We build handling cells and sell them through dealers, who install and service them. We need our own six-axis collaborative robot arm, with a two-finger gripper, to pick machined parts from trays beside an operator.

1. Reach 1332 mm from the shoulder axis to the tool flange, standing upright. Carry 10 kg at the flange on top of the gripper's own weight.
2. Turn at least this far each way: base and tool 150°, shoulder 110°, elbow 135°, wrist bend 100°.
3. Reach at least 80°/s at base, shoulder and elbow, and 140°/s at the wrist.
4. Return to a taught point within ±0.1 mm.
5. Work beside people: notice contact and stop, hold position when power fails, and let one person free a trapped colleague by hand.
6. Grip parts up to 2 kg and 25 mm across with 45 N at each finger, opening fully within half a second. Find the part's place and distance itself.
7. Offer a tool face to ISO 9409-1-50-4-M6 and 24 V for other tools.
8. Bolt to our pedestals: four M10 on a 196 mm circle, and two 8 mm dowels on the same circle, midway between bolts.
9. Run from our cabinet's 48 V DC, 1200 W lasting. No cable may show between foot and flange.
10. Protection IP54, 5 to 40 °C, two shifts a day.
11. Weigh no more than 55 kg with the gripper, so that two people can lift it.
12. A dealer must be able to change any joint's electronics without taking the arm apart.
13. We plan 200 arms a year at a middle price. Cost matters, but not before reliability; avoid heavy tooling.

We machine and assemble in house and have an electronics bench. Regular suppliers cover castings, forgings, sheet metal, plastics, rubber, printing, gears, heat treatment, coatings and circuit boards.

# The design

**What the load asks of each axis**

The worst case is the arm stretched level. The payload alone puts 10 × 9.81 × 1.332 = 131 N m on the shoulder and 10 × 9.81 × 0.632 = 62 N m on the elbow. With the arm's own weight I estimate 315 and 106 N m. At the wrist bend, 10 kg stands 92 mm out and needs 9 N m, plus about 3 for the gripper.

**Six joints without six designs**

1. *One module in three sizes.* Large (168 mm across) drives base and shoulder, middle (128) elbow and forearm roll, small (102) the wrist. A single size would need fewer drawings. But two large modules at the wrist add about 16 kg at 1.24 m, or 195 N m, and 315 + 195 exceeds the shoulder's 350 N m.

2. *Links side by side.* A forked elbow keeps both links in one plane. Folded to 155°, their axes 200 mm from the elbow are only 200 × sin 25° = 85 mm apart, less than two radii of 64. A one-sided elbow, 158 mm wide from axis to axis, lets the links pass.

3. *A cranked forearm.* The wrist-bend housing stands 116 mm to the side. With a straight forearm the tool would circle the roll axis at that radius and load it with 10 × 9.81 × 0.116 = 11 N m. The crank brings the tool axis back, so the last three axes meet in one point. Link lengths are 700 and 540 mm, and the flange adds 92: 1332.

**Torque through a hollow joint**

4. *Strain wave gears.* A planetary gear with 3 arcminutes of play would move the flange 1.2 mm at full reach. A strain wave cup set reaches 120:1 or 100:1 in one stage and leaves a bore for cables.

| Module | Motor × ratio × efficiency | Gear rating | Joint rating | Needed | Peak |
|---|---|---|---|---|---|
| Large | 4.3 × 120 × 0.68 = 351 N m | 382 | 350 | 315 | 570 |
| Middle | 2.4 × 100 × 0.7 = 168 | 137 | 137 | 106 | 333 |
| Small | 0.5 × 100 × 0.7 = 35 | 67 | 35 | 12 | 98 |

   The large motor's 1900 rpm gives 95°/s, as the middle joints have; the small joints run at 165°/s.

5. *One crossed roller bearing per joint* takes all tilting. I estimate that its clamped races open at 780, 520 and 210 N m, above each joint's peak torque. The large clamp ring is steel C45; the others are aluminium.

6. *Friction carries the output torque.* Eight M10 screws at 60 N m give about 30 kN each. With friction of 0.14 on a 25 mm radius they hold 8 × 30 × 0.14 × 25 = 840 N m. Four spring pins only clock the stack and back it up.

7. *Brakes on the motor shafts.* 5 N m × 120 = 600 N m holds the shoulder; 2.5 × 100 = 250 holds the elbow. They close when power goes. A button on the base releases one chosen axis for moving by hand.

8. *Two absolute encoders per joint*, one on the motor and one behind the gear. At 18 bits the output encoder resolves 0.03 mm at full reach. Contact is worked out from motor current and both encoders. A torque sensor would be finer, but adds a flexible member and cost to every joint.

**Cables that twist instead of bending**

9. The harness runs through each joint's cable tube (bore 21, 16 or 14 mm). It is tied to a nylon guide that stands still and to a nylon anchor that turns with the output. In the large joint ±175° is spread over about 195 mm. Slip rings would add wear and contact noise at six places.

10. Each joint has its own drive board under the rear cap, so only 48 V power and five signal wires pass from joint to joint. An aluminium bridge leads the power stage's heat past the brake to the housing.

**Joining and closing the arm**

11. All nine couplings share one form: a spigot in a socket, a dowel and radial countersunk screws. In the large size, 570 N m at 77 mm radius puts 463 N on each of 16 M6 screws when it twists the coupling, and up to 925 N when it bends it, as at the upper arm. Their holes are set 0.05 mm deeper, so the cones draw the shoulders tight. An open ABS band hides each row.

12. A rubber lip seals each joint under its band, and foam seals each cap.

**A gripper without air**

13. Air would need a hose through six joints. A 1.5 N m gear motor turns an 18-tooth, module 1 pinion between two racks: 1500 / 9 / 2 = 83 N per jaw before friction, for 45 N wanted. Two rubber pads at a dry friction of 0.6 hold 2 × 45 × 0.6 = 54 N against a 2 kg part's 20 N. Each jaw travels 14 mm.

14. A smart camera and a laser distance sensor sit on the gripper. Three M8 sockets on the flange supply them and the gripper, or other tools. Four buttons and a light ring serve the operator.

**Making 200 a year**

- *Housings, links and base:* sand cast A356, T6, machined at the interfaces. An upper arm from solid bar would start at 31 kg for roughly 3 kg of part; die-casting tools don't suit 200 to 400 pieces. Cores ask for open ends and walls near 4 mm.
- *Caps:* moulded ABS, 400 of each size a year. Three moulds are the main tooling expense; ribs and screw bosses are drafted.
- *Hubs, gear cases, motor cans, end shields:* turned 6061, then drilled.
- *Shafts, cup rings, inner plates:* turned C45, for threads, keys and journals.
- *Gripper body, cover, fingers and bracket:* milled 6061. *Jaws and pinion:* C45 with cut teeth.
- *Cable guides and anchors:* sintered PA12, without a mould.
- *Flat gaskets and pressure rings:* laser cut. *Joint seals:* pressed NBR.
- *Bought:* gears, bearings, motors, brakes, encoder rings, shaft seals, connectors, gripper motor and driver, camera, sensor and screws.

**Assembly and service**

1. Bond the stator into its can. Add rotor, bearings, shim and end shield, then the wave generator.
2. Pin cup ring, gear cup and inner plate together.
3. Load the housing from the front: spline, cup, gear case, bearing, seals, hub and screws.
4. Load it from behind: motor, brake, motor encoder ring, heat bridge, board, output encoder ring and cable guide.
5. Join modules, links and tool flange from the base outward, drawing the harness in with each joint at mid travel.
6. Tighten the radial screws, set each axis's zero with a pin gauge while a bench supply feeds its board, and spring the bands on.
7. Connect the boards, fit the caps, then the gripper, and calibrate.

Two screws free a cap and expose the board and its plugs.

**Check against the brief**

1. Reach: met at 1332 mm. Payload: 10 kg isn't shown yet. By estimate the shoulder works at 315/350 = 90% of its rating, so heavy tools must stay short, and lasting heat in its motor is to be tested.
2. Travel: met axis by axis; base and tool 175°, shoulder 125°, elbow 155°, wrist 120°. With the elbow folded to 155°, the forearm's crank can touch the upper arm as it rolls, so the software bars those poses.
3. Speed: met by motor rating, 95 and 165°/s. The planner limits the axes' combined current.
4. Repeatability: to be tested. Resolution allows it, but gear and link flexibility remain.
5. Work beside people: holding is met by calculation. Contact forces are to be tested; gear friction hides light touches from the motor current. Freeing by hand is missed. When the cabinet is dead, the release button lacks its logic supply, so a battery in the cabinet must back up that supply and the pendant that picks the axis. Even with the supply on, one person can't do it alone: the level arm weighs up to 315 / 1.332 = 237 N at the flange and takes both hands, while the button sits on the base. The flange's buttons must work the release too. The line that feeds the brakes ends at the last joint's board, so how the buttons reach it has to be worked out, and that lift is to be tested. A released shoulder or elbow can also sink under its load. Each board must close its brake again as soon as that happens, yet let a hand push the arm down; how it tells the two apart has to be worked out.
6. Gripper: opening met at 28 mm; 14 mm a jaw at 52 mm/s takes 0.27 s. The 45 N and part finding are to be tested. So is the hold on oily parts: 2 kg needs a friction of at least 20 / (2 × 45) = 0.22, and more when the arm accelerates. Nothing locks the jaws, so a part may drop if all power fails. Springs must press them shut: 20 / (2 × 0.6) = 17 N on each just carries a dry part at rest. What oil and the jolt of the closing brakes add is still to be calculated, and the motor must be able to open the jaws against it.
7. Tool face and 24 V: met, with four M6 on a 50 mm circle round a 31.5 mm pilot; the supply gives 1.5 A in all, most of which the gripper and its sensors take while fitted.
8. Foot: met; four 11 mm holes for M10 and, midway between them, two 8 mm dowel holes share the 196 mm circle.
9. Supply: too close to call. Logic and brakes take about 2.4 A × 48 V = 115 W, so motors at 25 A would bring the sum to 1315 W. The planner holds them to 22 A lasting: 22 × 48 + 115 = 1171 W. Only 29 W are left, so the draw of logic and brakes is to be measured and the planner's limit set from it. Hidden cables: met; the harness runs inside from the base socket to the flange's board.
10. IP54: to be tested on the arm, missed at the gripper. Its racks run in blind ways behind 3 mm walls, because ways cut through would be open at both ends. The cover's slots would stand open up to 14 mm beside the jaws, so each finger has a long foot that slides over its slot and keeps it covered. But the feet clear the cover by 0.3 mm. A rubber lip round each slot must close that gap; its seat, and its drag against the 45 N, have to be worked out. Heat at 40 °C, starting at 5 °C and harness life over two shifts are to be tested; the gears' life has to be worked out from the cell's cycle.
11. Mass: met. I plan for 42 kg; the pieces add up to an estimated 47 kg, still under 55.
12. Service: met; each board comes out from under its own cap, once its cables, cable guide, cap posts and rear encoder ring are off. A new board brings new read heads, so the band must then be opened and the axis's zero set again with the pin gauge.
13. Price: not costed. The cap moulds and six strain wave gears deserve the first look.

The model that follows doesn't yet have the battery, the new brake release, the jaw springs or the gripper's lips. All four hold up its release, and without the first three someone could be hurt.

design.py (build123d, millimetres) builds the pieces and their assembly, and ends with product, the parts list, where each made piece names the folder of its shop programs. Its other words: bodies: what moves as one, the first standing still; joins: how the copies of a body hold; joints: a tree, each at 0 in the pose drawn; stops: copies that meet at the end of a range; couples: gears, screws, belts and cables; cables: drawn only; order: each copy with the way it comes from, and how far; show: about six seconds of the product at work; stands: false if it is held, hung or bolted down; mounted: what a wall, door or bench holds; carries: the load of its use; yearly: how many are made in a year; spec: the ratings, loads, sizes and flows of such a product; drives: what moves each axis; tools: tool points with their payload; unit: two parts of one bought reducer or screw. Part 1 of 4:

FILE: design.py
"""Six-axis collaborative arm, 1332 reach, 10 kg payload, with a two-finger gripper.

Three sizes of one joint module drive it: large in axes 1 and 2, middle in 3 and 4, small in 5 and 6.
A module's pieces share one origin, where its axis (z, toward the output) meets that of its port (x).
"""

from functools import cache
from math import acos, atan2, cos, degrees, hypot, pi, radians, sin, tan
from types import SimpleNamespace

from build123d import *


# ---------------------------------------------------------------- skeleton and pose
SHOULDER_HEIGHT = 210
UPPER_ARM = 700
FOREARM = 540
FLANGE_FACE = 92  # from the wrist's centre
SHOULDER_ANGLE, ELBOW_ANGLE, WRIST_ANGLE, TOOL_ANGLE = 35, 89, 99, 30
ROLL_RANGE, SHOULDER_RANGE, ELBOW_RANGE, WRIST_RANGE = 175, 125, 155, 120  # each way

# ---------------------------------------------------------------- joint modules: large, middle, small
JOINT_SIZES = dict(
    name=("Large", "Middle", "Small"),
    # skin
    d=(168, 128, 102),
    front=(52, 40, 34),  # where the band begins
    band=(46, 40, 24),
    port=(102, 78, 58),  # the port's shoulder
    seam=(70, 54, 44),  # where the cap begins, on the axis
    back=(126, 103, 84),  # the cap's crown
    crown_l=(122, 94, 76),
    crown_w=(80, 62, 48),
    wall=(4, 4, 3.5),
    shoulder_w=(8.3, 6.3, 5.3),  # the machined ring round the nose, which runs on under the port
    cheeks=((96, 152), (), ()),  # the width between the port's thickened sides, on the axis and at the flange
    coves=((4, 6), (), ()),  # the radii from the bulkhead into the barrel, before and behind it
    # coupling of a spigot in a socket
    socket=(154, 115, 90),
    socket_depth=(16, 14, 11),
    socket_play=(0.1, 0.07, 0.06),
    spigot_bore=(136, 100, 78),
    web=(7, 6, 5),
    coupling_m=(6, 5, 4),
    coupling_n=(16, 12, 6),
    coupling_row=(9.5, 8.5, 6),  # from the shoulder
    coupling_l=(14, 12, 10),
    dowel=(5, 4, 3),
    dowel_l=(12, 12, 10),
    # crossed roller bearing
    roller_id=(70, 60, 40),
    roller_od=(100, 90, 65),
    roller_w=(13, 13, 10),
    roller_pitch=(84.2, 74.2, 52),
    roller=(4.9, 4.9, 3.8),
    hub_neck=(80, 70, 48),
    hub_web=(13, 8, 5),
    hub_fillet=(3.5, 2.5, 2.5),
    hub_seal_w=(5, 5, 4),
    hub_recess=(4, 3, 2.5),  # the pressure ring fills it
    journal_play=(0.04, 0.03, 0.02),  # the hub's screws swell the journal by as much
    plate_t=(5, 5, 4),
    ledge_gusset=(2, 0.5, 2),  # under the bearing's ledge in the gear case
    # strain wave cup set
    gear=(40, 32, 25),
    ratio=(120, 100, 100),
    spline_od=(135, 110, 85),
    spline_w=(17, 14, 10),
    spline_pcd=(120, 100, 75),
    cup_l=(28.6, 23.8, 21.8),
    boss=(64, 52, 40),
    boss_t=(8.5, 6.8, 5.3),
    boss_bore=(32, 26, 20),
    boss_pcd=(50, 40, 30),
    gear_m=(6, 5, 4),
    case_screw_l=(80, 70, 60),
    hub_m=(10, 8, 5),
    hub_screw_l=(60, 50, 40),
    torque_pin=(5, 4, 3),
    torque_pin_l=(28, 24, 20),
    bulkhead=(14, 12, 12),
    # frameless motor
    stator_od=(115, 85, 60),
    stator_id=(87, 63, 43),
    stack=(25, 23, 10),
    winding=(6.5, 5.5, 4.5),
    rim=(2.8, 2.2, 1.8),
    rotor_id=(72, 51, 33),
    slots=(24, 18, 18),
    poles=(28, 20, 20),
    lead=(2.6, 2, 1.4),
    pilot=(104, 84, 66),
    shield_t=(5, 5, 4),
    tie_m=(5, 4, 3),
    tie_pcd=(130, 98, 73),
    tie_l=(60, 55, 35),
    # motor shaft and cable tube
    shaft=(40, 35, 30),
    shaft_bore=(28, 23, 20),
    bearing_od=(52, 47, 37),
    bearing_w=(7, 7, 4),
    bearing_back=(16.5, 14.5, 11.5),  # from the gear's seat
    key=(3, 3, 2),
    key_l=(10, 10, 8),
    clip_groove=(33, 28.6, 23.9),  # DIN 471
    clip_t=(1.5, 1.5, 1.2),
    clip_lug=(5.6, 5, 4.4),
    tube=(25, 20, 17),
    tube_bore=(21, 16, 14),
    tube_bearing_od=(32, 27, 23),
    # brake and drive board
    brake_d=(108, 82, 64),
    brake_h=(20, 14, 11),
    brake_m=(4, 3, 3),
    brake_screw_l=(25, 20, 16),
    motor_ring_od=(56, 56, 45),
    output_ring_od=(56, 45, 45),
    board_d=(112, 88, 70),
    stage_r=(45.8, 33.8, 25.8),  # where the transistors end
    board_pcd=(90, 70, 56),
    post_l=(25, 12, 10),
    shelf_r=(35, 29, 23.5),  # the heat bridge's tip
    shelf_w=(24, 22, 16),
    bridge_screw_r=(62, 46.5, 35),
    bridge_screw_l=(30, 25, 20),
    # terminals and harness
    motor_block=((9, 15, 13.5), (7.6, 10.5, 9), (7.6, 10.5, 9)),  # Phoenix PT 2,5/3-5,0-H and PT 1,5/3-3,5-H: radial, across, high
    motor_pitch=(5, 3.5, 3.5),
    motor_pin_row=(4, 3.1, 3.1),  # from the block's back
    motor_entry=(4.5, 3, 3),  # above the board
    pin=(1, 0.9, 0.9),
    terminal_pitch=(10, 8.2, 8.2),
    lug_d=(7.2, 5.5, 5.5),  # crimp ring lugs 5.5-S3 and 2-MS3
    lug_t=(1, 0.8, 0.8),
    lug_l=(15, 10, 10),  # from the hole to the barrel's end
    barrel_d=(5.6, 4.1, 4.1),
    barrel_l=(6.8, 4.8, 4.8),
    core=(3, 2.6, 2.2),  # a power core of the harness
)
SEAM_SLANT = 23
PORT_TAPER = 0.8  # the port's diameter at the joint's axis, as a share of the housing's
PORT_LAND, PORT_FLANGE = 4, 6
CHEEK_FILLET, BULKHEAD_EDGE = 5, 2
BAND_T, BAND_GAP, BAND_END_GAP, BAND_TAPE, BAND_SEAM = 1.5, 1.5, 0.8, 0.05, 0.5
NOSE_GAP, RELIEF_WALL = 3, 4  # from the nose to the hub, and the upright wall round the shoulder
SEAL_WALL, SEAL_SLEEVE, SEAL_COLLAR, SEAL_GRIP = 1.8, 6.5, 0.9, 0.1  # the joint's seal
LIP_REACH, LIP_ROOT, LIP_TIP, LIP_PRESS = 3.2, 1.4, 0.6, 0.5  # its lip
CAP_WALL, CAP_EDGE, CAP_GAP, CAP_SCREW_L = 2.5, 4, 0.6, 8
CAP_BLEND = (0, 0.05, 0.17, 0.37, 0.65, 1)  # from round to the crown's outline, at even steps
CROWN_PANEL, CROWN_PANEL_DEPTH, CROWN_PANEL_CORNER = 0.85, 0.5, 4  # its length is a share of the crown's
CAP_RIB_T, CAP_RIB_W, CAP_RIB_OUT = 1.6, 4, 5
FOAM_T, FOAM_SEAT, GASKET_T, GASKET_SEAT = 1.5, 1, 1, 0.8  # the caps' gaskets and the flat ones, free and squeezed
LEAD_IN, BREAK = 0.5, 0.3  # chamfers
FIT, PILOT_PLAY, GLUE_GAP = 0.03, 0.02, 0.04  # on the diameter; the pilots are held to H7 and h6
DOWEL_PRESS, SHIELD_PRESS, CAM_PRESS = 0.03, 0.02, 0.01
PIN_EASE, HEAD_PLAY, PRINT_PLAY = 0.1, 0.5, 0.4  # on the diameter: for a spring pin, round a screw's head or the pressure ring, round a printed piece
DRAW = 0.05  # a socket's countersinks lie so much deeper than the spigot's threads, so that the cones draw the shoulder tight
ROLLER_SHIM, NIP = 0.5, 0.05  # the shims of the crossed roller bearing, and the gap that the case screws close
SPLINE_SCREWS, HUB_SCREWS, TORQUE_PINS, TIE_SCREWS, BRAKE_SCREWS, STANDOFFS = 12, 8, 4, 4, 3, 4
MASTER_D, MASTER_DEPTH, MASTER_SPAN = 3, 3.5, 9  # the holes for the mastering gauge
SPLINE_RECESS, CASE_LIP, MOTOR_SEAL_W, SEAL_LIP = 4, 3, 4, 1
ROLLER_PROUD, RING_FLANGE, RING_RIM = 1.5, 3, 1  # the bearing ring's pilot, its screws' seats above the bearing, its rim round their heads
AIR_GAP, MAGNET_OVERHANG, CAN_WALL, CAN_FLANGE, SHIELD_PILOT = 0.6, 2, 3, 3, 2
SHIM_T, SHIELD_LIP, TUBE_BEARING_W, TUBE_BEARING_FLOAT = 1, 1.2, 4, 0.5
STANDOFF_L, STANDOFF_AF, STANDOFF_STUD, STANDOFF_DEPTH, STANDOFF_AT, BOARD_SCREW_AT, BRAKE_SCREW_AT = 6, 5.5, 6, 5, 30, 110, 15
BOARD_T, BOARD_SCREW_HOLE, MAGNET_T, MAGNET_GAP = 1.6, 3.2, 3.4, 1.4
ENCODER_RINGS = {45: (32, 2), 56: (64, 1.28)}  # by diameter: the master track's pole pairs, and the pole width that its read head must have
RING_SCREW_M, RING_SCREW_L, RING_FLAT, KEY_AT, TUBE_FLAT_AT = 2, 6, 0.4, 180, 90
HARNESS_PLUG, BRAKE_PLUG = (7, 12.8, 2), (6.5, 4.3, 3.5)  # Molex Pico-Lock 1.5 and PicoBlade, mated: radial, across, high
HARNESS_PLUG_AT, TERMINALS_AT, MOTOR_BLOCK_AT, BRAKE_PLUG_AT = 6, -31.5, 180, 146
PLUG_INSET, POST_INSET, BLOCK_GAP = 0.8, 4.7, 0.6  # from the board's rim, and behind the transistors
POST_D, POST_H, POST_PILOT, POST_HOLE, LUG_KNEE = 6, 7, 4.1, 4.3, 5.5  # the harness's terminals, and where a lug is bent
SHRINK_WALL = 0.15  # the heat-shrink sleeve on a lug's barrel
BRIDGE_W, BRIDGE_SLOT, BRIDGE_SCREW_PITCH, BRIDGE_CORNER, SHELF_T = 31, 12, 21, 4, 3
GAP_PAD_T, GAP_PAD_SEAT = 2, 2.6  # the transistors take 1.1 of the seat, which squeezes the pad by a quarter
POLE_PITCH, LEAD_SLOT, SIGNAL_D, SIGNAL_PITCH, STRAND_GAP = 4, 2.6, 1.1, 1.2, 0.3
GROMMET_L, GROMMET_W, GROMMET_T, GROMMET_GRIP = 15, 6, 3, 0.4
PIN_L = 2.4  # as clipped
GUIDE_T, GUIDE_GAP, GUIDE_LEG, GUIDE_FOOT_W, GUIDE_FOOT_T = 1.2, 0.8, 1.7, 8, 2
BUSH_WALL, BUSH_GAP, BUSH_DEPTH, BUSH_ROUND = 1, 0.6, 6, 1.5  # the guide's bush in the cable tube
SADDLE_L, SADDLE_T, SADDLES_AT, SIGNALS_IN_BUSH = 6.5, 1.3, (16.5, 12), (1.5, 1.9)  # for the signal wires and the power cores
ANCHOR_WALL, ANCHOR_NOSE, ANCHOR_LAP = 2, 2, 1  # the pressure ring laps over the anchor's sleeve
STRAP_W, STRAP_T, STRAP_HEAD, STRAP_ROOM = 2.5, 1, (5, 3.6, 4.7), 1  # cable ties
SLEEVE_D, FIR_HOLE, FIR_L, FIR_STAND = 7, 4.5, 6, 5.5  # the braided sleeve in the links, and the ties that hold it off the wall

# ---------------------------------------------------------------- metric screws and keys
PITCH = {2: 0.4, 3: 0.5, 4: 0.7, 5: 0.8, 6: 1, 8: 1.25, 10: 1.5}
CLEAR = {3: 3.4, 4: 4.5, 5: 5.5, 6: 6.6, 8: 9, 10: 11}
CAP_HEAD = {3: 5.5, 4: 7, 5: 8.5, 6: 10, 8: 13, 10: 16}  # ISO 4762
HEX_KEY = {3: 2.5, 4: 3, 5: 4, 6: 5, 8: 6, 10: 8}
SUNK_HEAD = 2.24  # ISO 10642, times the thread
SUNK = 0.4  # how far a countersunk head lies under the surface
KEY_DEPTH = {2: 1.2, 3: 1.8}  # DIN 6885, in the shaft


def joint_size(column):
    """One column of JOINT_SIZES, with the diameters and levels that follow from it."""
    s = SimpleNamespace(**{key: row[column] for key, row in JOINT_SIZES.items()})
    s.r = s.d / 2
    s.band_bore = s.d - 2 * BAND_T
    s.band_seat = s.band_bore - 2 * BAND_TAPE
    s.nose = s.band_bore - 2 * BAND_GAP
    s.spigot = s.socket - s.socket_play
    s.gear_room = s.nose - 6
    s.bulkhead_r = s.r - s.wall + 1
    s.dowel_r = (s.socket + s.spigot_bore) / 4
    s.teeth_d = 2.54 * s.gear
    s.spline_seat, s.roller_seat = s.spline_od + PILOT_PLAY, s.roller_od + PILOT_PLAY
    s.outer_shim, s.inner_shim = (s.roller_od - 8, s.roller_od - 0.2), (s.roller_id + 0.1, s.hub_neck - 1)
    s.case_od = s.spline_pcd + 2 * s.gear_m
    s.head_seat = CAP_HEAD[s.gear_m] + HEAD_PLAY
    s.pressure_ring = (s.boss_bore - 2 * ANCHOR_LAP, s.boss_pcd + CAP_HEAD[s.hub_m] + 2)
    s.can_od = s.stator_od + 2 * CAN_WALL
    s.shield_od = s.tie_pcd + s.tie_m + 5
    s.cam_seat = s.shaft - 5
    s.shaft_body = s.shaft + 3
    s.has_sleeve = s.rotor_id > s.shaft_body
    s.lead_r = (s.stator_od / 2 - s.rim + s.stator_id / 2 + 1.3) / 2
    s.block_r = s.stage_r + BLOCK_GAP + s.motor_block[0] / 2
    s.motor_poles = [(s.motor_pin_row - s.motor_block[0] / 2, k * s.motor_pitch) for k in (-1, 0, 1)]
    s.plug_r, s.brake_plug_r = (s.board_d / 2 - PLUG_INSET - plug[0] / 2 for plug in (HARNESS_PLUG, BRAKE_PLUG))
    s.terminal_r = s.board_d / 2 - POST_INSET
    s.terminal_angles = [TERMINALS_AT + k * degrees(s.terminal_pitch / s.terminal_r) for k in (-1, 0, 1)]  # plus through the tube, return, plus through the port
    s.board_hole, s.pin_hole = s.tube + 4, s.pin + 0.3
    s.grommet_seat, s.strand_pitch = s.tube_bore + 3, s.core + STRAND_GAP
    s.saddle_w, s.bundle_t = s.core + 5, s.core + SIGNAL_PITCH
    s.leg_r, s.bridge_r, s.slot_r = s.brake_d / 2 + BREAK, s.bridge_screw_r + 4.5, s.stage_r + 2.7
    # levels along the axis, from the output back
    s.z_out = s.front + s.band
    s.z_floor = s.z_out - s.socket_depth
    s.z_web = s.z_floor - s.hub_web
    s.z_nose = s.z_web - NOSE_GAP
    s.z_ring = s.z_web - 1
    s.z_roller_front = s.z_ring - s.gear_m - RING_FLANGE
    s.z_roller = s.z_roller_front - s.roller_w
    s.z_cup = s.z_roller - s.plate_t
    s.z_spline = s.z_cup - s.cup_l
    s.z_seat = s.z_spline - s.spline_w
    s.z_bulkhead = s.z_seat - s.bulkhead
    s.z_cam = s.z_seat - 1
    s.z_bearing = s.z_seat - s.bearing_back
    s.z_can = s.z_bearing + s.bearing_w + SEAL_LIP + MOTOR_SEAL_W
    s.z_stack = s.z_bearing - 1.5 - s.winding
    s.z_rotor = s.z_stack + MAGNET_OVERHANG
    s.rotor_l = s.stack + 2 * MAGNET_OVERHANG
    s.z_winding = s.z_stack - s.stack - s.winding
    s.z_can_end = s.z_winding - 1 - SHIELD_PILOT
    s.z_shield = s.z_can_end - s.shield_t
    s.z_rear_bearing = s.z_shield + SHIELD_LIP + SHIM_T
    s.z_brake = s.z_shield - s.brake_h
    s.z_board = s.z_brake - STANDOFF_L - BOARD_T
    s.z_shelf = s.z_board + BOARD_T + GAP_PAD_SEAT
    s.z_shaft_end = s.z_board + BOARD_T + MAGNET_GAP
    s.z_tube_end = s.z_board - MAGNET_GAP - MAGNET_T
    s.z_guide = s.z_tube_end - GUIDE_GAP - GUIDE_T
    s.z_anchor = s.z_floor + s.hub_m
    s.z_pin = s.z_roller + 1.5 * s.torque_pin
    s.z_keys = ((s.z_cam + s.z_spline) / 2, s.z_shield - s.brake_h / 2)
    return s


LARGE, MIDDLE, SMALL = SIZES = [joint_size(column) for column in range(3)]
SHOULDER_OFFSET, ELBOW_OFFSET, WRIST_OFFSET = (s.z_out + s.port for s in SIZES)

# ---------------------------------------------------------------- base
BASE_TOP = SHOULDER_HEIGHT - LARGE.z_out
FOOT_D, FOOT_T, FOOT_PCD, FOOT_M, FOOT_DOWEL = 220, 12, 196, 10, 8
BASE_MOUTH, BOTTOM_D, BOTTOM_T, BOTTOM_RECESS, BOTTOM_PCD, BOTTOM_TAP = 148, 174, 2, 3.3, 161, 8
PANEL_D, PANEL_T, PANEL_PCD, PANEL_Z, PANEL_SEAT, PANEL_PAD, PANEL_WINDOW = 62, 3, 52, 60, 76, 68, 42
SOCKET_M, SOCKET_PITCH, SOCKET_D, SOCKET_OUT, SOCKET_IN = 20, 1.5, 25, 22, 14
SOCKET_HOLE, PANEL_RECESS = SOCKET_M + 0.4, PANEL_D + 1
SOCKET_AT, EARTH_AT, RELEASE_AT = 6, -16, (-10, -13)  # above the panel's middle, and beside it
TERMINAL_D, TERMINAL_T, TERMINAL_ARM, TERMINAL_L = 8, 0.8, 7, 11

# ---------------------------------------------------------------- links
LINK_WALL, LINK_LEDGE = 4, 8
UPPER_ARM_ROWS = ((175, 83), (440, 81), (494, 77), (574, MIDDLE.r))  # along the arm, radius
FLUTES = (45, 135, 225, 315)
FLUTE_R, FLUTE_FLOOR, FLUTE_END = 45, 69, 560
FLUTE_TAILS = ((156, LARGE.r + 1), (370, FLUTE_FLOOR - 2))  # the cone that runs into the flutes from the shoulder
FLUTE_HALF = 19  # degrees, on the forearm
FOREARM_ROWS = (  # at even steps along the arm: inner side, outer side, half height, depth of the flutes
    (-64, 64, 64, 0), (-64, 64, 64, 0), (-64, 68, 64, 1), (-60, 82, 66, 6), (-49, 106, 68, 9),
    (-27, 131, 67, 8), (3, 151, 64, 5), (35, 163, 59, 2), (58, 167, 53, 0), (65, 167, 51, 0))

# ---------------------------------------------------------------- tool flange, ISO 9409-1-50-4-M6
ISO_FACE, ISO_PCD, ISO_M, ISO_PILOT, ISO_PILOT_DEPTH, ISO_PIN, ISO_BOSS = 63, 50, 6, 31.5, 6, 6, 3
LIGHT_W, LIGHT_T = 5, 3
LIGHT_HOLE, LIGHTS, LED_H = 3, 6, 0.6
BUTTON_D, BUTTON_Z, BUTTON_FIRST, BUTTON_STEP, BUTTONS = 10, 75, 87, 20, 4
BUTTON_M, BUTTON_PITCH, BUTTON_L = 8, 0.75, 15
TOOL_SOCKET_AT, TOOL_SOCKETS = 278, 3  # on the far side, in a row like the buttons
TOOL_SOCKET_M, TOOL_SOCKET_D, TOOL_SOCKET_OUT, TOOL_SOCKET_L = 10, 13, 3, 12
CORD_M, CORD_IN, CORD_D, CORD_BEND, CORD_ARM = 8, 6.5, 9, 10, 18  # the angled M8 plugs, IEC 61076-2-104
FLANGE_ROOM, FLANGE_CEILING = 62, 82
TOOL_BOARD_D, TOOL_BOARD_PCD, TOOL_BOARD_SEAT, TOOL_BOARD_TAP, TOOL_BOARD_SCREWS = 77, 69, 63, 6, (45, 180, 315)
TOOL_PLUG, TOOL_PLUG_R, BUTTON_PLUG_AT = (8, 14, 6), 14, 117

# ---------------------------------------------------------------- gripper, from the flange's face
PLATE_X, PLATE_FRONT, PLATE_BACK, PLATE_T, PLATE_CORNER = 31, 28, 31, 8, 8
PLATE_PILOT, PLATE_POCKET, TOOL_DOWEL_L, TOOL_DOWEL_OUT = 5, 5.5, 10, 3  # the pilot enters the flange before the dowel
BODY_NECK, BODY_L, BODY_W, BODY_SHOULDER, BODY_TOP, BODY_CORNER = 56, 88, 40, 44, 65, 3
EAR_W, EAR_Y, EAR_T, EAR_FILLET, EAR_SCREWS = 34, 28.5, 6, 7.5, (14, 48)
COVER_T, RACK_H, DECK_T = 6, 10, 4
GRIP_MOTOR_D, GRIP_MOTOR_L, GRIP_MOTOR_PCD, GRIP_MOTOR_SCREWS_AT, GRIP_MOTOR_BOSS, GRIP_SHAFT = 32, 48, 26, 110, 12, 6
DRIVER, DRIVER_ROOM, DRIVER_X, DRIVER_CORNER = (6, 16, 27), (12, 26, 29), -26, 5
GLAND_M, GLAND_AF, GLAND_IN, GLAND_OUT, GLAND_AT, TOOL_LEAD = 6, 8, 6, 9, (-21.5, 22), 3
COVER_SCREW_X, PINION_ROOM = 33, 26
MODULE, PINION_TEETH, BACKLASH, PINION_W = 1, 18, 0.08, 9
PINION_R = MODULE * PINION_TEETH / 2
STROKE, JAW_OPEN = 14, 2.5  # of each jaw
WAY_WALL, WAY_CORNER = 3, 2  # the racks' ways are blind, and the racks stop short of the corners that the cutter leaves
RACK_L, RACK_X = BODY_L - 2 * (WAY_WALL + WAY_CORNER) - STROKE, -STROKE / 2  # as long as the body lets it be
RACK_BACK, RACK_GAPS, SLIDE_PLAY = 17, 13, 0.05
LUG_L, LUG_W, LUG_X, LUG_SCREWS, LUG_PROUD = 20, 6.5, 12, 10, 0.3
LUG_Y = RACK_BACK - LUG_W / 2
FINGER_L, FINGER_W, FINGER_TIP, FINGER_ROOT, FINGER_T, FINGER_HEEL, FINGER_FLARE = 91, 18, 16, 33, 16, 6, 19
FINGER_FOOT, FINGER_HOLE, FINGER_HOLES = 5, 5, (27, 51)
PAD_L, PAD_W, PAD_T, PAD_CORNER = 30, 14, 1.5, 2
GREASE_AT, GREASE_D = (9, 55), 5
GREASE_WAY_W, GREASE_WAY_DEPTH, GREASE_WAY_ENDS = 4, 1.5, (RACK_BACK, -PINION_R - MODULE)
CAMERA, CAMERA_SCREW_X, CAMERA_PLUG = (39, 14, 28), 12, (20, 11, 24)
BRACKET_W, BRACKET_KNEE, BRACKET_END, BRACKET_LOW, BRACKET_TOP, BRACKET_BRIDGE = 24, 46, 68, 1, 36, 14
BRACKET_SCREW_Y, BRACKET_SCREW_Z = 7, BRACKET_TOP - BRACKET_BRIDGE / 2
SENSOR, SENSOR_Z, SENSOR_GRIP = (20, 24, 38), 9, 14
CAMERA_TAP, COVER_TAP, BRACKET_TAP, LUG_TAP = 7, 7.5, 7.5, 6.5  # depths of thread
GRIP_MOTOR_SEAT, LUG_SLOT = GRIP_MOTOR_D + 0.1, LUG_W + 2 * SLIDE_PLAY
PINION_KEY, PINION_KEYWAY = 2, 4  # DIN 6885
Z_RACK = BODY_TOP - RACK_H
Z_DECK = Z_RACK - DECK_T
Z_FINGER = BODY_TOP + COVER_T + LUG_PROUD

UP = (Align.CENTER, Align.CENTER, Align.MIN)
DOWN = (Align.CENTER, Align.CENTER, Align.MAX)


# ================================================================ sketches and features that pieces share
def outline(*corners):
    """A half section as (radius, z), from corners (diameter, z) or (diameter, z, chamfer)."""
    points = [Vector(c[0] / 2, c[1]) for c in corners]
    out = []
    for k, (point, corner) in enumerate(zip(points, corners)):
        neighbours = (points[k - 1], points[(k + 1) % len(points)])
        out += [point + (n - point).normalized() * corner[2] for n in neighbours] if len(corner) > 2 else [point]
    return [(round(p.X, 4), round(p.Y, 4)) for p in out]


def ring(inner, outer, low, high, edge=BREAK):
    return outline((inner, high, edge), (outer, high, edge), (outer, low, edge), (inner, low, edge))


def sketch(points, plane=Plane.XZ):
    return plane * Face(Wire.make_polygon([Vector(*p) for p in points]))


def coved(points, coves):
    """A half section whose corners nearest to the coves' places are rounded."""
    face = sketch(points)
    for (r, z), radius in coves.items():
        face = face.fillet_2d(radius, face.vertices().sort_by_distance((r, 0, z))[:1])
    return face


def about_x(points):
    """A half section (radius, x) for revolving about x."""
    return sketch([(x, r) for r, x in points], Plane.XY)


def polar(radius, angle, z=0):
    return Vector(radius * cos(radians(angle)), radius * sin(radians(angle)), z)


def radial(radius, angle, z):
    """A place on a round wall, with its z pointing outward."""
    return Plane(polar(radius, angle, z), x_dir=(0, 0, 1), z_dir=polar(1, angle)).location


def bolt_circle(pcd, count, z, start=0, flip=False):
    return [Pos(polar(pcd / 2, start + 360 * k / count, z)) * Rot(180 * flip, 0, 0) for k in range(count)]


def bored(places, d, depth):
    with Locations(*places):
        Cylinder(d / 2, depth, align=DOWN, mode=Mode.SUBTRACT)


def led_in(places, d, depth):
    """Holes with a chamfered mouth."""
    bored(places, d, depth)
    with Locations(*places):
        Cone(d / 2 - BREAK, d / 2 + BREAK, 2 * BREAK, align=DOWN, mode=Mode.SUBTRACT)


def tapped(places, m, depth):
    """Blind threads, drilled three pitches deeper."""
    bored(places, m, depth)
    bored(places, m - PITCH[m], depth + 3 * PITCH[m])


def sink_d(m):
    return SUNK_HEAD * m + 2 * SUNK


def countersunk(places, m, depth):
    top = sink_d(m) + 2 * BREAK
    with Locations(*[place * Pos(0, 0, BREAK) for place in places]):
        Cone(m / 2, top / 2, (top - m) / 2, align=DOWN, mode=Mode.SUBTRACT)
    bored([place * Pos(0, 0, BREAK) for place in places], CLEAR[m], depth + BREAK)


def sunk_screws(places):
    return [place * Pos(0, 0, -SUNK) for place in places]


# A coupling's frame lies on the shoulder, with z out of the socket and the dowel on x.
def coupling_holes(s, frame, d, draw=0):
    return [frame * radial(d / 2, 360 * (k + 0.5) / s.coupling_n, -s.coupling_row - draw) for k in range(s.coupling_n)]


def spigot_l(s):
    return s.socket_depth - BREAK


def dowel_in_socket(s, frame):
    return frame * Pos(s.dowel_r, 0, -s.socket_depth)


def dowel_in_spigot(s, frame):
    return frame * Pos(s.dowel_r, 0, -spigot_l(s)) * Rot(180, 0, 0)


def dowel_depth(s):
    return s.dowel_l - s.web + 1.5


def drill_socket(s, frame, web):
    countersunk(coupling_holes(s, frame, s.band_seat, DRAW), s.coupling_m, (s.band_seat - s.socket) / 2 + 1)
    bored([dowel_in_socket(s, frame)], s.dowel - DOWEL_PRESS, web + 1)


def drill_spigot(s, frame):
    bored(coupling_holes(s, frame, s.socket), s.coupling_m, (s.socket - s.spigot_bore) / 2 + 1)
    bored([dowel_in_spigot(s, frame)], s.dowel + FIT, dowel_depth(s))


def port_frame(s):
    return Plane((s.port, 0, 0), x_dir=(0, 1, 0), z_dir=(-1, 0, 0)).location


def seam_plane(s, shift=0):
    slant = radians(SEAM_SLANT)
    return Plane((0, 0, shift / cos(slant) - s.seam), x_dir=(cos(slant), 0, -sin(slant)), z_dir=(sin(slant), 0, cos(slant)))


def flat_at(d, angle, low):
    """The flat for an encoder ring's set screw."""
    with Locations(Rot(0, 0, angle) * Pos(d / 2 - RING_FLAT, 0, low)):
        Box(2 * RING_FLAT, d, MAGNET_T, align=(Align.MIN, Align.CENTER, Align.MIN), mode=Mode.SUBTRACT)


# ================================================================ joint housing, cap and band
def relief_outline(s):
    """The room that the band turns in, where the port reaches over it."""
    wall = s.nose / 2 + s.shoulder_w
    return [(0, s.front), (wall, s.front), (wall, s.front + RELIEF_WALL), (s.port - PORT_LAND, s.r + 2), (0, s.r + 2)]


def housing_skin(s):
    """Barrel and port, before the port is relieved and the seam is cut."""
    with BuildPart() as skin:
        with Locations((0, 0, s.front)):
            Cylinder(s.r, s.front + s.back, align=DOWN)
        revolve(about_x([(0, 0), (PORT_TAPER * s.r, 0), (s.r, s.port - PORT_LAND), (s.r, s.port), (0, s.port)]), Axis.X)
    return skin.part


def between_cheeks(s):
    """The bulkhead hands the joint's tilting moment to two cheeks in the port, and runs into them with fillets."""
    (near, far), end = s.cheeks, s.port - PORT_FLANGE
    with BuildPart() as room:
        with BuildSketch():
            Polygon((0, -near / 2), (end, -far / 2), (end, far / 2), (0, near / 2), align=None)
        extrude(amount=s.r, both=True)
        with BuildSketch(Plane.XZ) as bulkhead:
            with Locations((0, s.z_bulkhead)):
                Rectangle(s.bulkhead_r, s.bulkhead + SPLINE_RECESS, align=Align.MIN)
            fillet(bulkhead.vertices().group_by(Axis.X)[-1], BULKHEAD_EDGE)
        revolve(axis=Axis.Z, mode=Mode.SUBTRACT)
        fillet(room.edges(Select.NEW).filter_by_position(Axis.X, BREAK, end), CHEEK_FILLET)
    return room.part


def port_room(s):
    """The hollow of the port, which stops under the band's relief and at the bulkhead."""
    with BuildPart() as room:
        inner = s.r - s.wall
        revolve(about_x([(0, 0), (PORT_TAPER * s.r - s.wall, 0), (inner - 0.5, s.port - PORT_FLANGE), (0, s.port - PORT_FLANGE)]), Axis.X)
        split(bisect_by=Plane.XY.offset(s.front - s.wall), keep=Keep.BOTTOM)
        if s.cheeks:
            add(between_cheeks(s), mode=Mode.INTERSECT)
        else:
            with Locations((0, 0, s.z_bulkhead)):
                Cylinder(s.bulkhead_r, s.bulkhead + SPLINE_RECESS, align=UP, mode=Mode.SUBTRACT)
    return room.part


def port_mouth(s, d):
    """The way through the spigot: round, but for the wall under the band's relief."""
    with BuildPart() as mouth:
        with BuildSketch(Plane.YZ.offset(s.port - PORT_FLANGE - 1)):
            Circle(d / 2)
        extrude(amount=PORT_FLANGE + s.socket_depth + 2)
        with Locations((s.port + 1, 0, s.front - s.wall)):
            Box(2 * PORT_FLANGE, s.d, s.r, align=(Align.MAX, Align.CENTER, Align.MIN), mode=Mode.SUBTRACT)
    return mouth.part


def nose_outline(s):
    return outline((s.gear_room, s.z_nose, BREAK), (s.nose, s.z_nose), (s.nose, s.front), (s.gear_room, s.front))


def gear_room_outline(s):
    """The bores for the gear and the motor's pilot, from the nose inward."""
    ledge = s.z_seat + SPLINE_RECESS
    return outline((0, s.front), (s.gear_room, s.front), (s.gear_room, ledge), (s.spline_seat, ledge, LEAD_IN), (s.spline_seat, s.z_seat),
                   (s.pilot, s.z_seat, LEAD_IN), (s.pilot, s.z_bulkhead, LEAD_IN), (s.d - 2 * s.wall, s.z_bulkhead), (s.d - 2 * s.wall, -s.back - 1), (0, -s.back - 1))


def bulkhead_coves(s):
    corners = gear_room_outline(s)
    return dict(zip((corners[2], corners[-3]), s.coves))


def spigot_outline(s, shoulder, way=1):
    end = shoulder + way * spigot_l(s)
    return outline((s.spigot_bore, end), (s.spigot, end, 2 * LEAD_IN), (s.spigot, shoulder), (s.spigot_bore, shoulder))


def spline_holes(s, z):
    return bolt_circle(s.spline_pcd, SPLINE_SCREWS, z)


def tie_holes(s, z):
    return bolt_circle(s.tie_pcd, TIE_SCREWS, z, 45, flip=True)


# With an axis at zero, a hole in the hub's rim lines up with one in the housing's nose, and a gauge with two pins enters both
def nose_master_hole(s):
    return radial(s.nose / 2, 180, s.z_web + MASTER_D - MASTER_SPAN)


def hub_master_holes(s):
    return [radial(s.band_seat / 2, angle, s.z_web + MASTER_D) for angle in (90, 270)]


@cache
def housing(column):
    s = SIZES[column]
    with BuildPart() as part:
        add(housing_skin(s))
        revolve(sketch(relief_outline(s)), Axis.Z, mode=Mode.SUBTRACT)
        revolve(about_x(spigot_outline(s, s.port)), Axis.X)
        add(port_room(s), mode=Mode.SUBTRACT)
        add(port_mouth(s, s.spigot_bore), mode=Mode.SUBTRACT)
        revolve(coved(gear_room_outline(s), bulkhead_coves(s)), Axis.Z, mode=Mode.SUBTRACT)
        revolve(sketch(nose_outline(s)), Axis.Z)
        split(bisect_by=seam_plane(s, FOAM_SEAT))
        bored([nose_master_hole(s)], MASTER_D, MASTER_DEPTH)
        bored(spline_holes(s, s.z_seat), s.gear_m, s.bulkhead)
        bored(tie_holes(s, s.z_bulkhead), s.tie_m, s.bulkhead)
        drill_spigot(s, port_frame(s))
    return part.part


def make_housing(s):
    return housing(SIZES.index(s))


def cap_section(s, step, blend, wall=0):
    """The cap's outline at a share of its height: four sides that straighten from the seam's round to the crown."""
    a, b = s.crown_l / 2, s.crown_w / 2
    corner = atan2(b, a)
    corners = (-corner, corner, pi - corner, pi + corner, 2 * pi - corner)

    def point(angle):
        straight = 1 / max(abs(cos(angle)) / a, abs(sin(angle)) / b)
        crown = 0.9 * straight + 0.1 * hypot(a, b)
        r = s.r + (crown - s.r) * blend - wall * (1 + 0.4 * blend)
        x, y = r * cos(angle), r * sin(angle)
        return Vector(x, y, -s.seam - step * (s.back - wall - s.seam) - (1 - step) * x * tan(radians(SEAM_SLANT)))

    return Wire([Edge.make_spline([point(start + (end - start) * k / 8) for k in range(9)]) for start, end in zip(corners, corners[1:])])


def cap_body(s, wall=0):
    steps = [k / (len(CAP_BLEND) - 1) for k in range(len(CAP_BLEND))]
    body = Solid.make_loft([cap_section(s, step, blend, wall) for step, blend in zip(steps, CAP_BLEND)])
    return body.fillet(CAP_EDGE - wall, body.faces().filter_by(Plane.XY)[0].edges())


def cap_posts(s, z):
    return bolt_circle(s.board_pcd, 2, z, STANDOFF_AT, flip=True)


def cap_holes(s):
    return cap_posts(s, CROWN_PANEL_DEPTH - s.back)


def cap_boss_l(s):
    return s.back - CROWN_PANEL_DEPTH + s.z_board - s.post_l


def cap_skin(s):
    """The outside, with the sunk panel in the crown."""
    with BuildPart() as skin:
        add(cap_body(s))
        with BuildSketch(Plane.XY.offset(-s.back)):
            RectangleRounded(CROWN_PANEL * s.crown_l, 2 * polar(s.board_pcd / 2, STANDOFF_AT).Y + 9, CROWN_PANEL_CORNER)
        extrude(amount=CROWN_PANEL_DEPTH, mode=Mode.SUBTRACT)
    return skin.part


def cap_ribs(s, outer):
    """Four drafted ribs, whose tips enter the housing and centre the cap."""
    inner = s.r - s.wall - CAP_GAP - CAP_RIB_W
    with BuildPart() as ribs:
        for angle in (60, 120, 240, 300):
            tip = -s.seam - polar(inner, angle).X * tan(radians(SEAM_SLANT)) + CAP_RIB_OUT
            with BuildSketch(Plane(polar((inner + outer) / 2, angle, tip), x_dir=polar(1, angle), z_dir=(0, 0, -1))):
                Rectangle(outer - inner, CAP_RIB_T)
            extrude(amount=s.back + tip, taper=-0.6)
    return ribs.part


def cap_room(s):
    with BuildPart() as room:
        add(cap_body(s, CAP_WALL))
        add(cap_ribs(s, s.r), mode=Mode.SUBTRACT)
        with Locations(*cap_posts(s, s.z_board - s.post_l)):
            Cone(4, 4.3, s.back + s.z_board - s.post_l, align=UP, mode=Mode.SUBTRACT)
    return room.part


def cap_tips(s):
    with BuildPart() as tips:
        add(cap_ribs(s, s.r - s.wall - CAP_GAP))
        split(bisect_by=seam_plane(s, -1))
    return tips.part


def make_cap(s):
    with BuildPart() as cap:
        add(cap_skin(s))
        add(cap_room(s), mode=Mode.SUBTRACT)
        add(cap_tips(s))
        countersunk(cap_holes(s), 3, cap_boss_l(s))
    return cap.part


def cap_gasket_ovals(s):
    """The half axes of the slanted rim, outside and inside."""
    return [(r / cos(radians(SEAM_SLANT)), r) for r in (s.r - BREAK, s.r - s.wall)]


def make_cap_gasket(s):
    outer, inner = cap_gasket_ovals(s)
    with BuildPart() as gasket:
        with BuildSketch():
            Ellipse(*outer)
            Ellipse(*inner, mode=Mode.SUBTRACT)
        extrude(amount=FOAM_T)
    return gasket.part


def cap_gasket_place(s):
    return seam_plane(s, FOAM_SEAT / 2).location * Pos(0, 0, FOAM_SEAT / 2 - FOAM_T)


def band_wrap(s):
    return 360 - degrees(BAND_SEAM / s.r)


def make_band(s):
    """An open hoop, taped round its seat. It is stiff enough to stand clear of the housing's nose."""
    with BuildPart() as band:
        revolve(sketch(outline((s.band_bore, 0), (s.d, 0), (s.d, BAND_END_GAP - s.band), (s.band_bore, BAND_END_GAP - s.band))), Axis.Z, band_wrap(s))
    return band.part


def joint_seal_outline(s):
    """Sleeve, collar and the lip as moulded, from the corner of the nose's bore. The hub bends the lip back."""
    tip = NOSE_GAP + LIP_PRESS
    corners = [(-SEAL_WALL, -SEAL_SLEEVE), (SEAL_GRIP - LEAD_IN, -SEAL_SLEEVE), (SEAL_GRIP, LEAD_IN - SEAL_SLEEVE), (SEAL_GRIP, 0), (SEAL_COLLAR, 0), (SEAL_COLLAR, SEAL_COLLAR),
               (LIP_REACH, tip - LIP_TIP), (LIP_REACH - LIP_TIP, tip), (SEAL_COLLAR - LIP_ROOT, SEAL_COLLAR), (-SEAL_WALL, SEAL_COLLAR)]
    return [(s.gear_room / 2 + r, s.z_nose + z) for r, z in corners]


def make_joint_seal(s):
    """Shuts the joint under the band. Its greased lip points outward, so that splash presses it onto the hub; its sleeve closes the mastering hole."""
    with BuildPart() as seal:
        revolve(sketch(joint_seal_outline(s)), Axis.Z)
    return seal.part


# ================================================================ output side of a joint
def hub_holes(s, z):
    return bolt_circle(s.boss_pcd, HUB_SCREWS, z)


def pin_holes(s, z, flip=False):
    """For the spring pins between the hub's screws. They sit in the cup ring, and give to the eased holes of cup, plate and hub, so that the pilot alone centres these."""
    return bolt_circle(s.boss_pcd, TORQUE_PINS, z, 180 / HUB_SCREWS, flip)


def pin_depth(s):
    return s.z_pin + 2.5 - s.z_roller


def hub_outline(s):
    recess, seat, journal, shoulder = s.pressure_ring[1] + HEAD_PLAY, s.z_floor - s.hub_recess, s.roller_id - s.journal_play, s.z_roller_front + ROLLER_SHIM
    return outline((s.socket, s.z_out, LEAD_IN), (s.band_seat, s.z_out, BREAK), (s.band_seat, s.z_web, LEAD_IN), (s.hub_neck, s.z_web),
                   (s.hub_neck, shoulder, LEAD_IN), (journal, shoulder), (journal, s.z_roller, LEAD_IN),
                   (s.boss_bore, s.z_roller, LEAD_IN), (s.boss_bore, seat, LEAD_IN), (recess, seat), (recess, s.z_floor, LEAD_IN), (s.socket, s.z_floor))


def make_output_hub(s):
    with BuildPart() as hub:
        revolve(sketch(hub_outline(s)), Axis.Z)
        fillet(hub.edges().sort_by_distance((s.hub_neck / 2, 0, s.z_web)).filter_by(GeomType.CIRCLE)[0], s.hub_fillet)
        bored(hub_holes(s, s.z_floor - s.hub_recess), CLEAR[s.hub_m], s.z_floor - s.z_roller)
        led_in(pin_holes(s, s.z_roller, flip=True), s.torque_pin + PIN_EASE, pin_depth(s))
        bored(hub_master_holes(s), MASTER_D, MASTER_DEPTH)
        drill_socket(s, Pos(0, 0, s.z_out), s.hub_web)
    return hub.part


def make_pressure_ring(s):
    """Spreads the force of the screws' heads over the aluminium. Its notch keys the harness's anchor."""
    inner, outer = s.pressure_ring
    with BuildPart() as washer:
        with BuildSketch():
            Circle(outer / 2)
            Circle(inner / 2, mode=Mode.SUBTRACT)
            Rectangle(s.saddle_w + PRINT_PLAY, s.boss_bore / 2, align=(Align.CENTER, Align.MAX), mode=Mode.SUBTRACT)
        extrude(amount=s.hub_recess)
        bored(hub_holes(s, s.hub_recess), CLEAR[s.hub_m], s.hub_recess)
    return washer.part


def make_harness_anchor(s):
    """Lines the hub's bore. The harness is tied to its fin, and so turns with the output from here on."""
    r, low, high, nose = (s.boss_bore - PRINT_PLAY) / 2, cup_ring_levels(s)[0], s.z_floor - s.hub_recess - BREAK, -s.bundle_t / 2
    top, knee = s.z_anchor + STRAP_W + 1.5, high - ANCHOR_WALL
    with BuildPart() as anchor:
        extrude(sketch([(-r, knee - r - nose), (nose, knee), (nose, top), (-r, top)], Plane.YZ), s.saddle_w / 2, both=True)
        fillet(anchor.edges().filter_by(Axis.X).group_by(Axis.Y)[-1], 1.5)
        with Locations((0, 0, low)):
            Cylinder(r, top - low, align=UP, mode=Mode.INTERSECT)
        revolve(sketch(ring(2 * (r - ANCHOR_WALL), 2 * r, low, high)), Axis.Z)
        with Locations((0, nose - ANCHOR_NOSE, s.z_anchor)):
            Box(s.saddle_w, STRAP_T + STRAP_ROOM, STRAP_W + STRAP_ROOM, align=(Align.CENTER, Align.MAX, Align.CENTER), mode=Mode.SUBTRACT)
    return anchor.part


def inner_plate_outline(s):
    """Lies flat on the hub's end and clamps the bearing's inner ring; its step keeps it off the cup's diaphragm."""
    return outline((s.boss_bore, s.z_roller, BREAK), (s.hub_neck, s.z_roller, BREAK), (s.hub_neck, s.z_cup + 1, BREAK), (s.boss, s.z_cup + 1),
                   (s.boss, s.z_cup, BREAK), (s.boss_bore, s.z_cup, LEAD_IN))


def make_inner_plate(s):
    with BuildPart() as plate:
        revolve(sketch(inner_plate_outline(s)), Axis.Z)
        bored(hub_holes(s, s.z_roller), CLEAR[s.hub_m], s.plate_t)
        led_in(pin_holes(s, s.z_roller), s.torque_pin + PIN_EASE, s.plate_t)
    return plate.part


def cup_ring_levels(s):
    """Its tip in the hub, the tube's stop, its face on the cup, its back."""
    face = s.z_cup - s.boss_t
    return s.z_roller + 4, s.z_roller, face, face - s.hub_m - 1


def cup_ring_outline(s):
    (tip, stop, face, back), pilot, rim = cup_ring_levels(s), s.boss_bore - PILOT_PLAY, s.boss_pcd + 2 * s.hub_m
    return outline((s.grommet_seat, tip, BREAK), (pilot, tip, LEAD_IN), (pilot, face), (rim, face, LEAD_IN), (rim, back, LEAD_IN),
                   (s.tube + GLUE_GAP, back, BREAK), (s.tube + GLUE_GAP, stop), (s.tube_bore, stop), (s.tube_bore, tip - GROMMET_T, BREAK), (s.grommet_seat, tip - GROMMET_T))


def make_cup_ring(s):
    _, _, face, back = cup_ring_levels(s)
    with BuildPart() as nut:
        revolve(sketch(cup_ring_outline(s)), Axis.Z)
        bored(hub_holes(s, face), s.hub_m, face - back)
        led_in(pin_holes(s, face), s.torque_pin, face - back)
    return nut.part


def harness_grommet_ring(s):
    return s.tube_bore - 1, s.grommet_seat + GROMMET_GRIP


def make_harness_grommet(s):
    """Keeps the cores off the cup ring's edge without gripping them; the harness's lugs and its flat plug pass through it one by one."""
    inner, outer = harness_grommet_ring(s)
    with BuildPart() as grommet:
        Cylinder(outer / 2, GROMMET_T, align=UP)
        Hole(inner / 2)
    return grommet.part


def cable_tube_outline(s):
    _, stop, _, back = cup_ring_levels(s)
    shoulder = s.z_shaft_end + TUBE_BEARING_W
    return outline((s.tube_bore, stop, BREAK), (s.tube, stop, LEAD_IN), (s.tube, back - 1), (s.tube + 1, back - 1), (s.tube + 1, shoulder),
                   (s.tube, shoulder), (s.tube, s.z_tube_end, LEAD_IN), (s.tube_bore, s.z_tube_end, LEAD_IN))


def make_cable_tube(s):
    with BuildPart() as tube:
        revolve(sketch(cable_tube_outline(s)), Axis.Z)
        flat_at(s.tube, TUBE_FLAT_AT, s.z_tube_end)
    return tube.part


# ================================================================ gear case and motor
def gear_case_outline(s):
    top, ledge, lip, room = s.z_roller_front - ROLLER_PROUD, s.z_roller - ROLLER_SHIM, s.z_spline - CASE_LIP, round(s.teeth_d + 3)
    return outline((s.roller_seat, top, LEAD_IN), (s.case_od, top, LEAD_IN), (s.case_od, s.z_spline + 3), (s.spline_od + 4, s.z_spline + 3, LEAD_IN), (s.spline_od + 4, lip, BREAK),
                   (s.spline_seat, lip, LEAD_IN), (s.spline_seat, s.z_spline), (room, s.z_spline, LEAD_IN), (room, s.z_cup + 1, s.ledge_gusset), (s.roller_od - 8, s.z_cup + 1, BREAK),
                   (s.roller_od - 8, ledge, BREAK), (s.roller_seat, ledge))


def make_gear_case(s):
    with BuildPart() as case:
        revolve(sketch(gear_case_outline(s)), Axis.Z)
        bored(spline_holes(s, s.z_roller_front), CLEAR[s.gear_m], s.z_roller_front - s.z_spline)
    return case.part


def bearing_ring_outline(s):
    """Presses the split outer ring shut, and carries the hub's seal. It is two thirds as thick as the bearing is wide, with the screws' heads sunk in it."""
    z, seal, rim, low = s.z_roller_front, s.hub_neck + 10, s.spline_pcd + s.head_seat + 2 * RING_RIM, s.z_roller_front - ROLLER_PROUD + NIP
    return outline((seal, s.z_ring, LEAD_IN), (rim, s.z_ring, BREAK), (rim, low, BREAK), (s.roller_seat, low, BREAK),
                   (s.roller_seat, z), (seal - 3, z), (seal - 3, z + SEAL_LIP), (seal, z + SEAL_LIP))


def make_bearing_ring(s):
    with BuildPart() as clamp:
        revolve(sketch(bearing_ring_outline(s)), Axis.Z)
        bored(spline_holes(s, s.z_roller_front + RING_FLANGE), CLEAR[s.gear_m], RING_FLANGE + ROLLER_PROUD)
        bored(spline_holes(s, s.z_ring), s.head_seat, s.gear_m)
    return clamp.part

def motor_can_outline(s):
    seal, lip, seat = s.shaft + 7, s.shaft + 5, s.stator_od + GLUE_GAP
    room = s.stator_od - 2 * s.rim + 2
    z_lip = s.z_can - MOTOR_SEAL_W
    return outline((seal, s.z_can, LEAD_IN), (s.pilot - PILOT_PLAY, s.z_can, LEAD_IN), (s.pilot - PILOT_PLAY, s.z_bulkhead), (s.shield_od, s.z_bulkhead, BREAK),
                   (s.shield_od, s.z_bulkhead - CAN_FLANGE, BREAK), (s.can_od, s.z_bulkhead - CAN_FLANGE), (s.can_od, s.z_can_end, BREAK),
                   (seat, s.z_can_end, BREAK), (seat, s.z_stack), (room, s.z_stack), (room, s.z_bearing), (s.bearing_od, s.z_bearing, LEAD_IN),
                   (s.bearing_od, z_lip - SEAL_LIP), (lip, z_lip - SEAL_LIP), (lip, z_lip), (seal, z_lip))


def make_motor_can(s):
    with BuildPart() as can:
        revolve(sketch(motor_can_outline(s)), Axis.Z)
        bored(tie_holes(s, s.z_bulkhead - CAN_FLANGE), CLEAR[s.tie_m], CAN_FLANGE)
    return can.part


def brake_holes(s, z):
    return bolt_circle(s.board_pcd, BRAKE_SCREWS, z, BRAKE_SCREW_AT, flip=True)


def bridge_holes(s, z):
    return [Pos(-s.bridge_screw_r, side * BRIDGE_SCREW_PITCH / 2, z) * Rot(180, 0, 0) for side in (1, -1)]


def grommet_place(s):
    return Rot(0, 0, MOTOR_BLOCK_AT) * Pos(s.lead_r, 0, s.z_shield) * Rot(0, 0, 90)


def make_lead_grommet():
    """Its slot stretches over the ferrules of the motor's leads."""
    with BuildPart() as grommet:
        with BuildSketch():
            SlotOverall(GROMMET_L + GROMMET_GRIP, GROMMET_W + GROMMET_GRIP)
            SlotCenterToCenter(2 * POLE_PITCH, LEAD_SLOT, mode=Mode.SUBTRACT)
        extrude(amount=GROMMET_T)
    return grommet.part


def end_shield_outline(s):
    top, face, pilot = s.z_rear_bearing + s.bearing_w, s.z_can_end + SHIELD_PILOT, s.stator_od + GLUE_GAP + SHIELD_PRESS
    return outline((s.bearing_od, top, LEAD_IN), (s.bearing_od + 6, top), (s.bearing_od + 6, face), (pilot, face, BREAK), (pilot, s.z_can_end),
                   (s.shield_od, s.z_can_end, LEAD_IN), (s.shield_od, s.z_shield, LEAD_IN), (s.shaft + 3, s.z_shield, BREAK), (s.shaft + 3, s.z_shield + SHIELD_LIP),
                   (s.bearing_od, s.z_shield + SHIELD_LIP))


def make_end_shield(s):
    through = s.shield_t + SHIELD_PILOT
    with BuildPart() as shield:
        revolve(sketch(end_shield_outline(s)), Axis.Z)
        split(bisect_by=Plane.YZ.offset(s.can_od / 2), keep=Keep.BOTTOM)  # the harness passes here
        bored(tie_holes(s, s.z_shield), CLEAR[s.tie_m], s.shield_t)
        bored(brake_holes(s, s.z_shield), s.brake_m, through)
        bored(bridge_holes(s, s.z_shield), 3, s.shield_t)
        with BuildSketch(Plane(grommet_place(s))):
            SlotOverall(GROMMET_L, GROMMET_W)
        extrude(amount=through, mode=Mode.SUBTRACT)
    return shield.part


def bridge_outline(s):
    half = [(-s.shelf_r, s.shelf_w / 2), (-s.leg_r, BRIDGE_W / 2), (-s.bridge_r, BRIDGE_W / 2)]
    return [*half, *[(x, -y) for x, y in half[::-1]]]


def make_heat_bridge(s):
    """A shelf under the power stage, on two legs that stand on the end shield beside the brake. The motor's leads pass between them."""
    with BuildPart() as bridge:
        extrude(sketch(bridge_outline(s), Plane.XY.offset(s.z_shelf)), s.z_shield - s.z_shelf, dir=(0, 0, 1))
        fillet(bridge.edges().filter_by(Axis.Z).group_by(Axis.X)[0], BRIDGE_CORNER)
        with Locations((-s.leg_r, 0, s.z_shelf + SHELF_T)):
            Box(s.leg_r, BRIDGE_W, s.brake_h + STANDOFF_L, align=(Align.MIN, Align.CENTER, Align.MIN), mode=Mode.SUBTRACT)
        with BuildSketch(Plane.XY.offset(s.z_shelf)):
            with Locations((-s.slot_r, 0)):
                SlotOverall(s.slot_r, BRIDGE_SLOT, align=(Align.MAX, Align.CENTER))
        extrude(amount=s.z_shield - s.z_shelf, mode=Mode.SUBTRACT)
        countersunk(bridge_holes(s, s.z_shelf), 3, s.z_shield - s.z_shelf)
    return bridge.part


def rotor_stop(s):
    """The shaft's collar, against which the rotor or its sleeve sits."""
    return s.z_rotor + 2 * s.has_sleeve


def motor_shaft_outline(s):
    body, floor = s.shaft_body - GLUE_GAP, s.z_shaft_end + TUBE_BEARING_W + TUBE_BEARING_FLOAT
    tip, collar, shoulder, seat = s.z_spline + s.clip_t + 3, rotor_stop(s), s.z_rear_bearing + s.bearing_w, s.tube_bearing_od + GLUE_GAP
    return outline((s.shaft_bore, tip, BREAK), (s.cam_seat + CAM_PRESS, tip, LEAD_IN), (s.cam_seat + CAM_PRESS, s.z_cam), (s.shaft, s.z_cam, LEAD_IN), (s.shaft, s.z_bearing),
                   (s.shaft + 2, s.z_bearing), (s.shaft + 2, collar + 2), (s.shaft + 7, collar + 2, BREAK), (s.shaft + 7, collar, BREAK), (body, collar), (body, shoulder, LEAD_IN),
                   (s.shaft, shoulder), (s.shaft, s.z_shaft_end, LEAD_IN), (seat, s.z_shaft_end, BREAK), (seat, floor), (s.shaft_bore, floor))


def key_seats(s):
    """The floors of the keyways for the wave generator and the brake."""
    return [radial(d / 2 - KEY_DEPTH[s.key], KEY_AT, z) for d, z in zip((s.cam_seat, s.shaft), s.z_keys)]


def make_motor_shaft(s):
    with BuildPart() as shaft:
        revolve(sketch(motor_shaft_outline(s)), Axis.Z)
        with BuildSketch(Plane.XY.offset(s.z_spline)):  # circlip groove
            Circle(s.shaft / 2)
            Circle(s.clip_groove / 2, mode=Mode.SUBTRACT)
        extrude(amount=s.clip_t + 0.1, mode=Mode.SUBTRACT)
        with BuildSketch(*[Plane(seat) for seat in key_seats(s)]):
            SlotOverall(s.key_l, s.key)
        extrude(amount=s.key, mode=Mode.SUBTRACT)
        flat_at(s.shaft, KEY_AT, s.z_shaft_end)
    return shaft.part


def rotor_sleeve_outline(s):
    seat, end = s.rotor_id - GLUE_GAP, s.z_rotor - s.rotor_l
    return outline((s.shaft_body, rotor_stop(s), LEAD_IN), (s.rotor_id + 4, rotor_stop(s), BREAK), (s.rotor_id + 4, s.z_rotor, BREAK), (seat, s.z_rotor), (seat, end, LEAD_IN),
                   (seat - 6, end), (seat - 6, end + s.rotor_l / 3), (s.shaft_body, end + s.rotor_l / 3, BREAK))


def make_rotor_sleeve(s):
    with BuildPart() as sleeve:
        revolve(sketch(rotor_sleeve_outline(s)), Axis.Z)
    return sleeve.part


def board_screws(s, z):
    return bolt_circle(s.board_pcd, 2, z, BOARD_SCREW_AT, flip=True)


def standoff_places(s, z):
    return cap_posts(s, z) + board_screws(s, z)


def make_drive_board(s):
    """It lies in the module upside down, with its top and its terminals toward the cap."""
    with BuildPart() as board:
        Cylinder(s.board_d / 2, BOARD_T, align=UP)
        Hole(s.board_hole / 2)
        bored([Rot(180, 0, 0) * place for place in standoff_places(s, -BOARD_T)], BOARD_SCREW_HOLE, BOARD_T)
        bored([Pos(polar(s.terminal_r, -angle, BOARD_T)) for angle in s.terminal_angles], POST_HOLE, BOARD_T)
        bored([Rot(0, 0, -MOTOR_BLOCK_AT) * Pos(s.block_r + x, y, BOARD_T) for x, y in s.motor_poles], s.pin_hole, BOARD_T)
    return board.part


def guide_runs(s):
    """The ways of the signal wires and of the power cores over the guide's back: from their places in the bush, with x toward plug and lugs and z toward the cap."""
    runs = ((HARNESS_PLUG_AT, SIGNALS_IN_BUSH, s.board_d / 2), (sum(s.terminal_angles[:2]) / 2, (0, -s.strand_pitch), s.terminal_r - s.lug_l))
    return [Rot(0, 0, angle) * Plane((x, y, s.z_guide), x_dir=(end - x, -y, 0), z_dir=(0, 0, -1)).location for angle, (x, y), end in runs]


def guide_saddles(s):
    return [run * Pos(at, 0, 0) for run, at in zip(guide_runs(s), SADDLES_AT)]


def make_harness_guide(s):
    """Stands still on the board's screws. Its plate covers the turning magnet ring, its bush lines the turning tube's mouth, and the harness is tied to its saddles."""
    bush, under, leg = s.tube_bore - 2 * BUSH_GAP, s.z_guide + GUIDE_T, s.output_ring_od / 2 + GUIDE_GAP
    bore, end = bush - 2 * BUSH_WALL, s.z_tube_end + BUSH_DEPTH
    with BuildPart() as guide:
        with BuildSketch(Plane.XY.offset(s.z_guide)):
            Rectangle(2 * (leg + GUIDE_LEG), GUIDE_FOOT_W, rotation=BOARD_SCREW_AT)
        extrude(amount=s.z_board - s.z_guide)
        with BuildSketch(Plane.XY.offset(s.z_board)):
            SlotCenterToCenter(s.board_pcd, GUIDE_FOOT_W, rotation=BOARD_SCREW_AT)
        extrude(amount=-GUIDE_FOOT_T)
        bored([Pos(0, 0, s.z_board)], 2 * leg, s.z_board - under)
        revolve(sketch(outline((0, s.z_guide), (s.output_ring_od, s.z_guide), (s.output_ring_od, under), (bush, under), (bush, end), (0, end))), Axis.Z)
        bored([Pos(0, 0, end)], bore, end - s.z_guide)
        mouths = guide.edges().filter_by(GeomType.CIRCLE).filter_by(lambda edge: abs(edge.radius - bore / 2) < 0.01).group_by(Axis.Z)
        fillet(mouths[0], BUSH_ROUND)
        fillet(mouths[-1], LEAD_IN)
        bored(board_screws(s, s.z_board - GUIDE_FOOT_T), BOARD_SCREW_HOLE, GUIDE_FOOT_T)
        for saddle, strand in zip(guide_saddles(s), (SIGNAL_D, s.core)):
            with Locations(saddle):
                Box(STRAP_W + STRAP_ROOM, s.saddle_w + 2 * STRAP_T + STRAP_ROOM, GUIDE_T, align=DOWN, mode=Mode.SUBTRACT)
                Box(SADDLE_L, s.saddle_w, SADDLE_T + s.core - strand, align=UP)
    return guide.part


def plug_place(angle, radius, z, flip=False):
    return Rot(0, 0, angle) * Pos(radius, 0, z) * Rot(180 * flip, 0, 0)


# ================================================================ base
BASE_COUPLING = Plane((0, 0, BASE_TOP), x_dir=(1, 0, 0), z_dir=(0, 0, -1)).location
PANEL = Plane((-PANEL_SEAT, 0, PANEL_Z), x_dir=(0, 0, 1), z_dir=(-1, 0, 0)).location
ON_PANEL = PANEL * Pos(0, 0, GASKET_SEAT)
Z_BOTTOM = BOTTOM_RECESS - GASKET_SEAT - BOTTOM_T
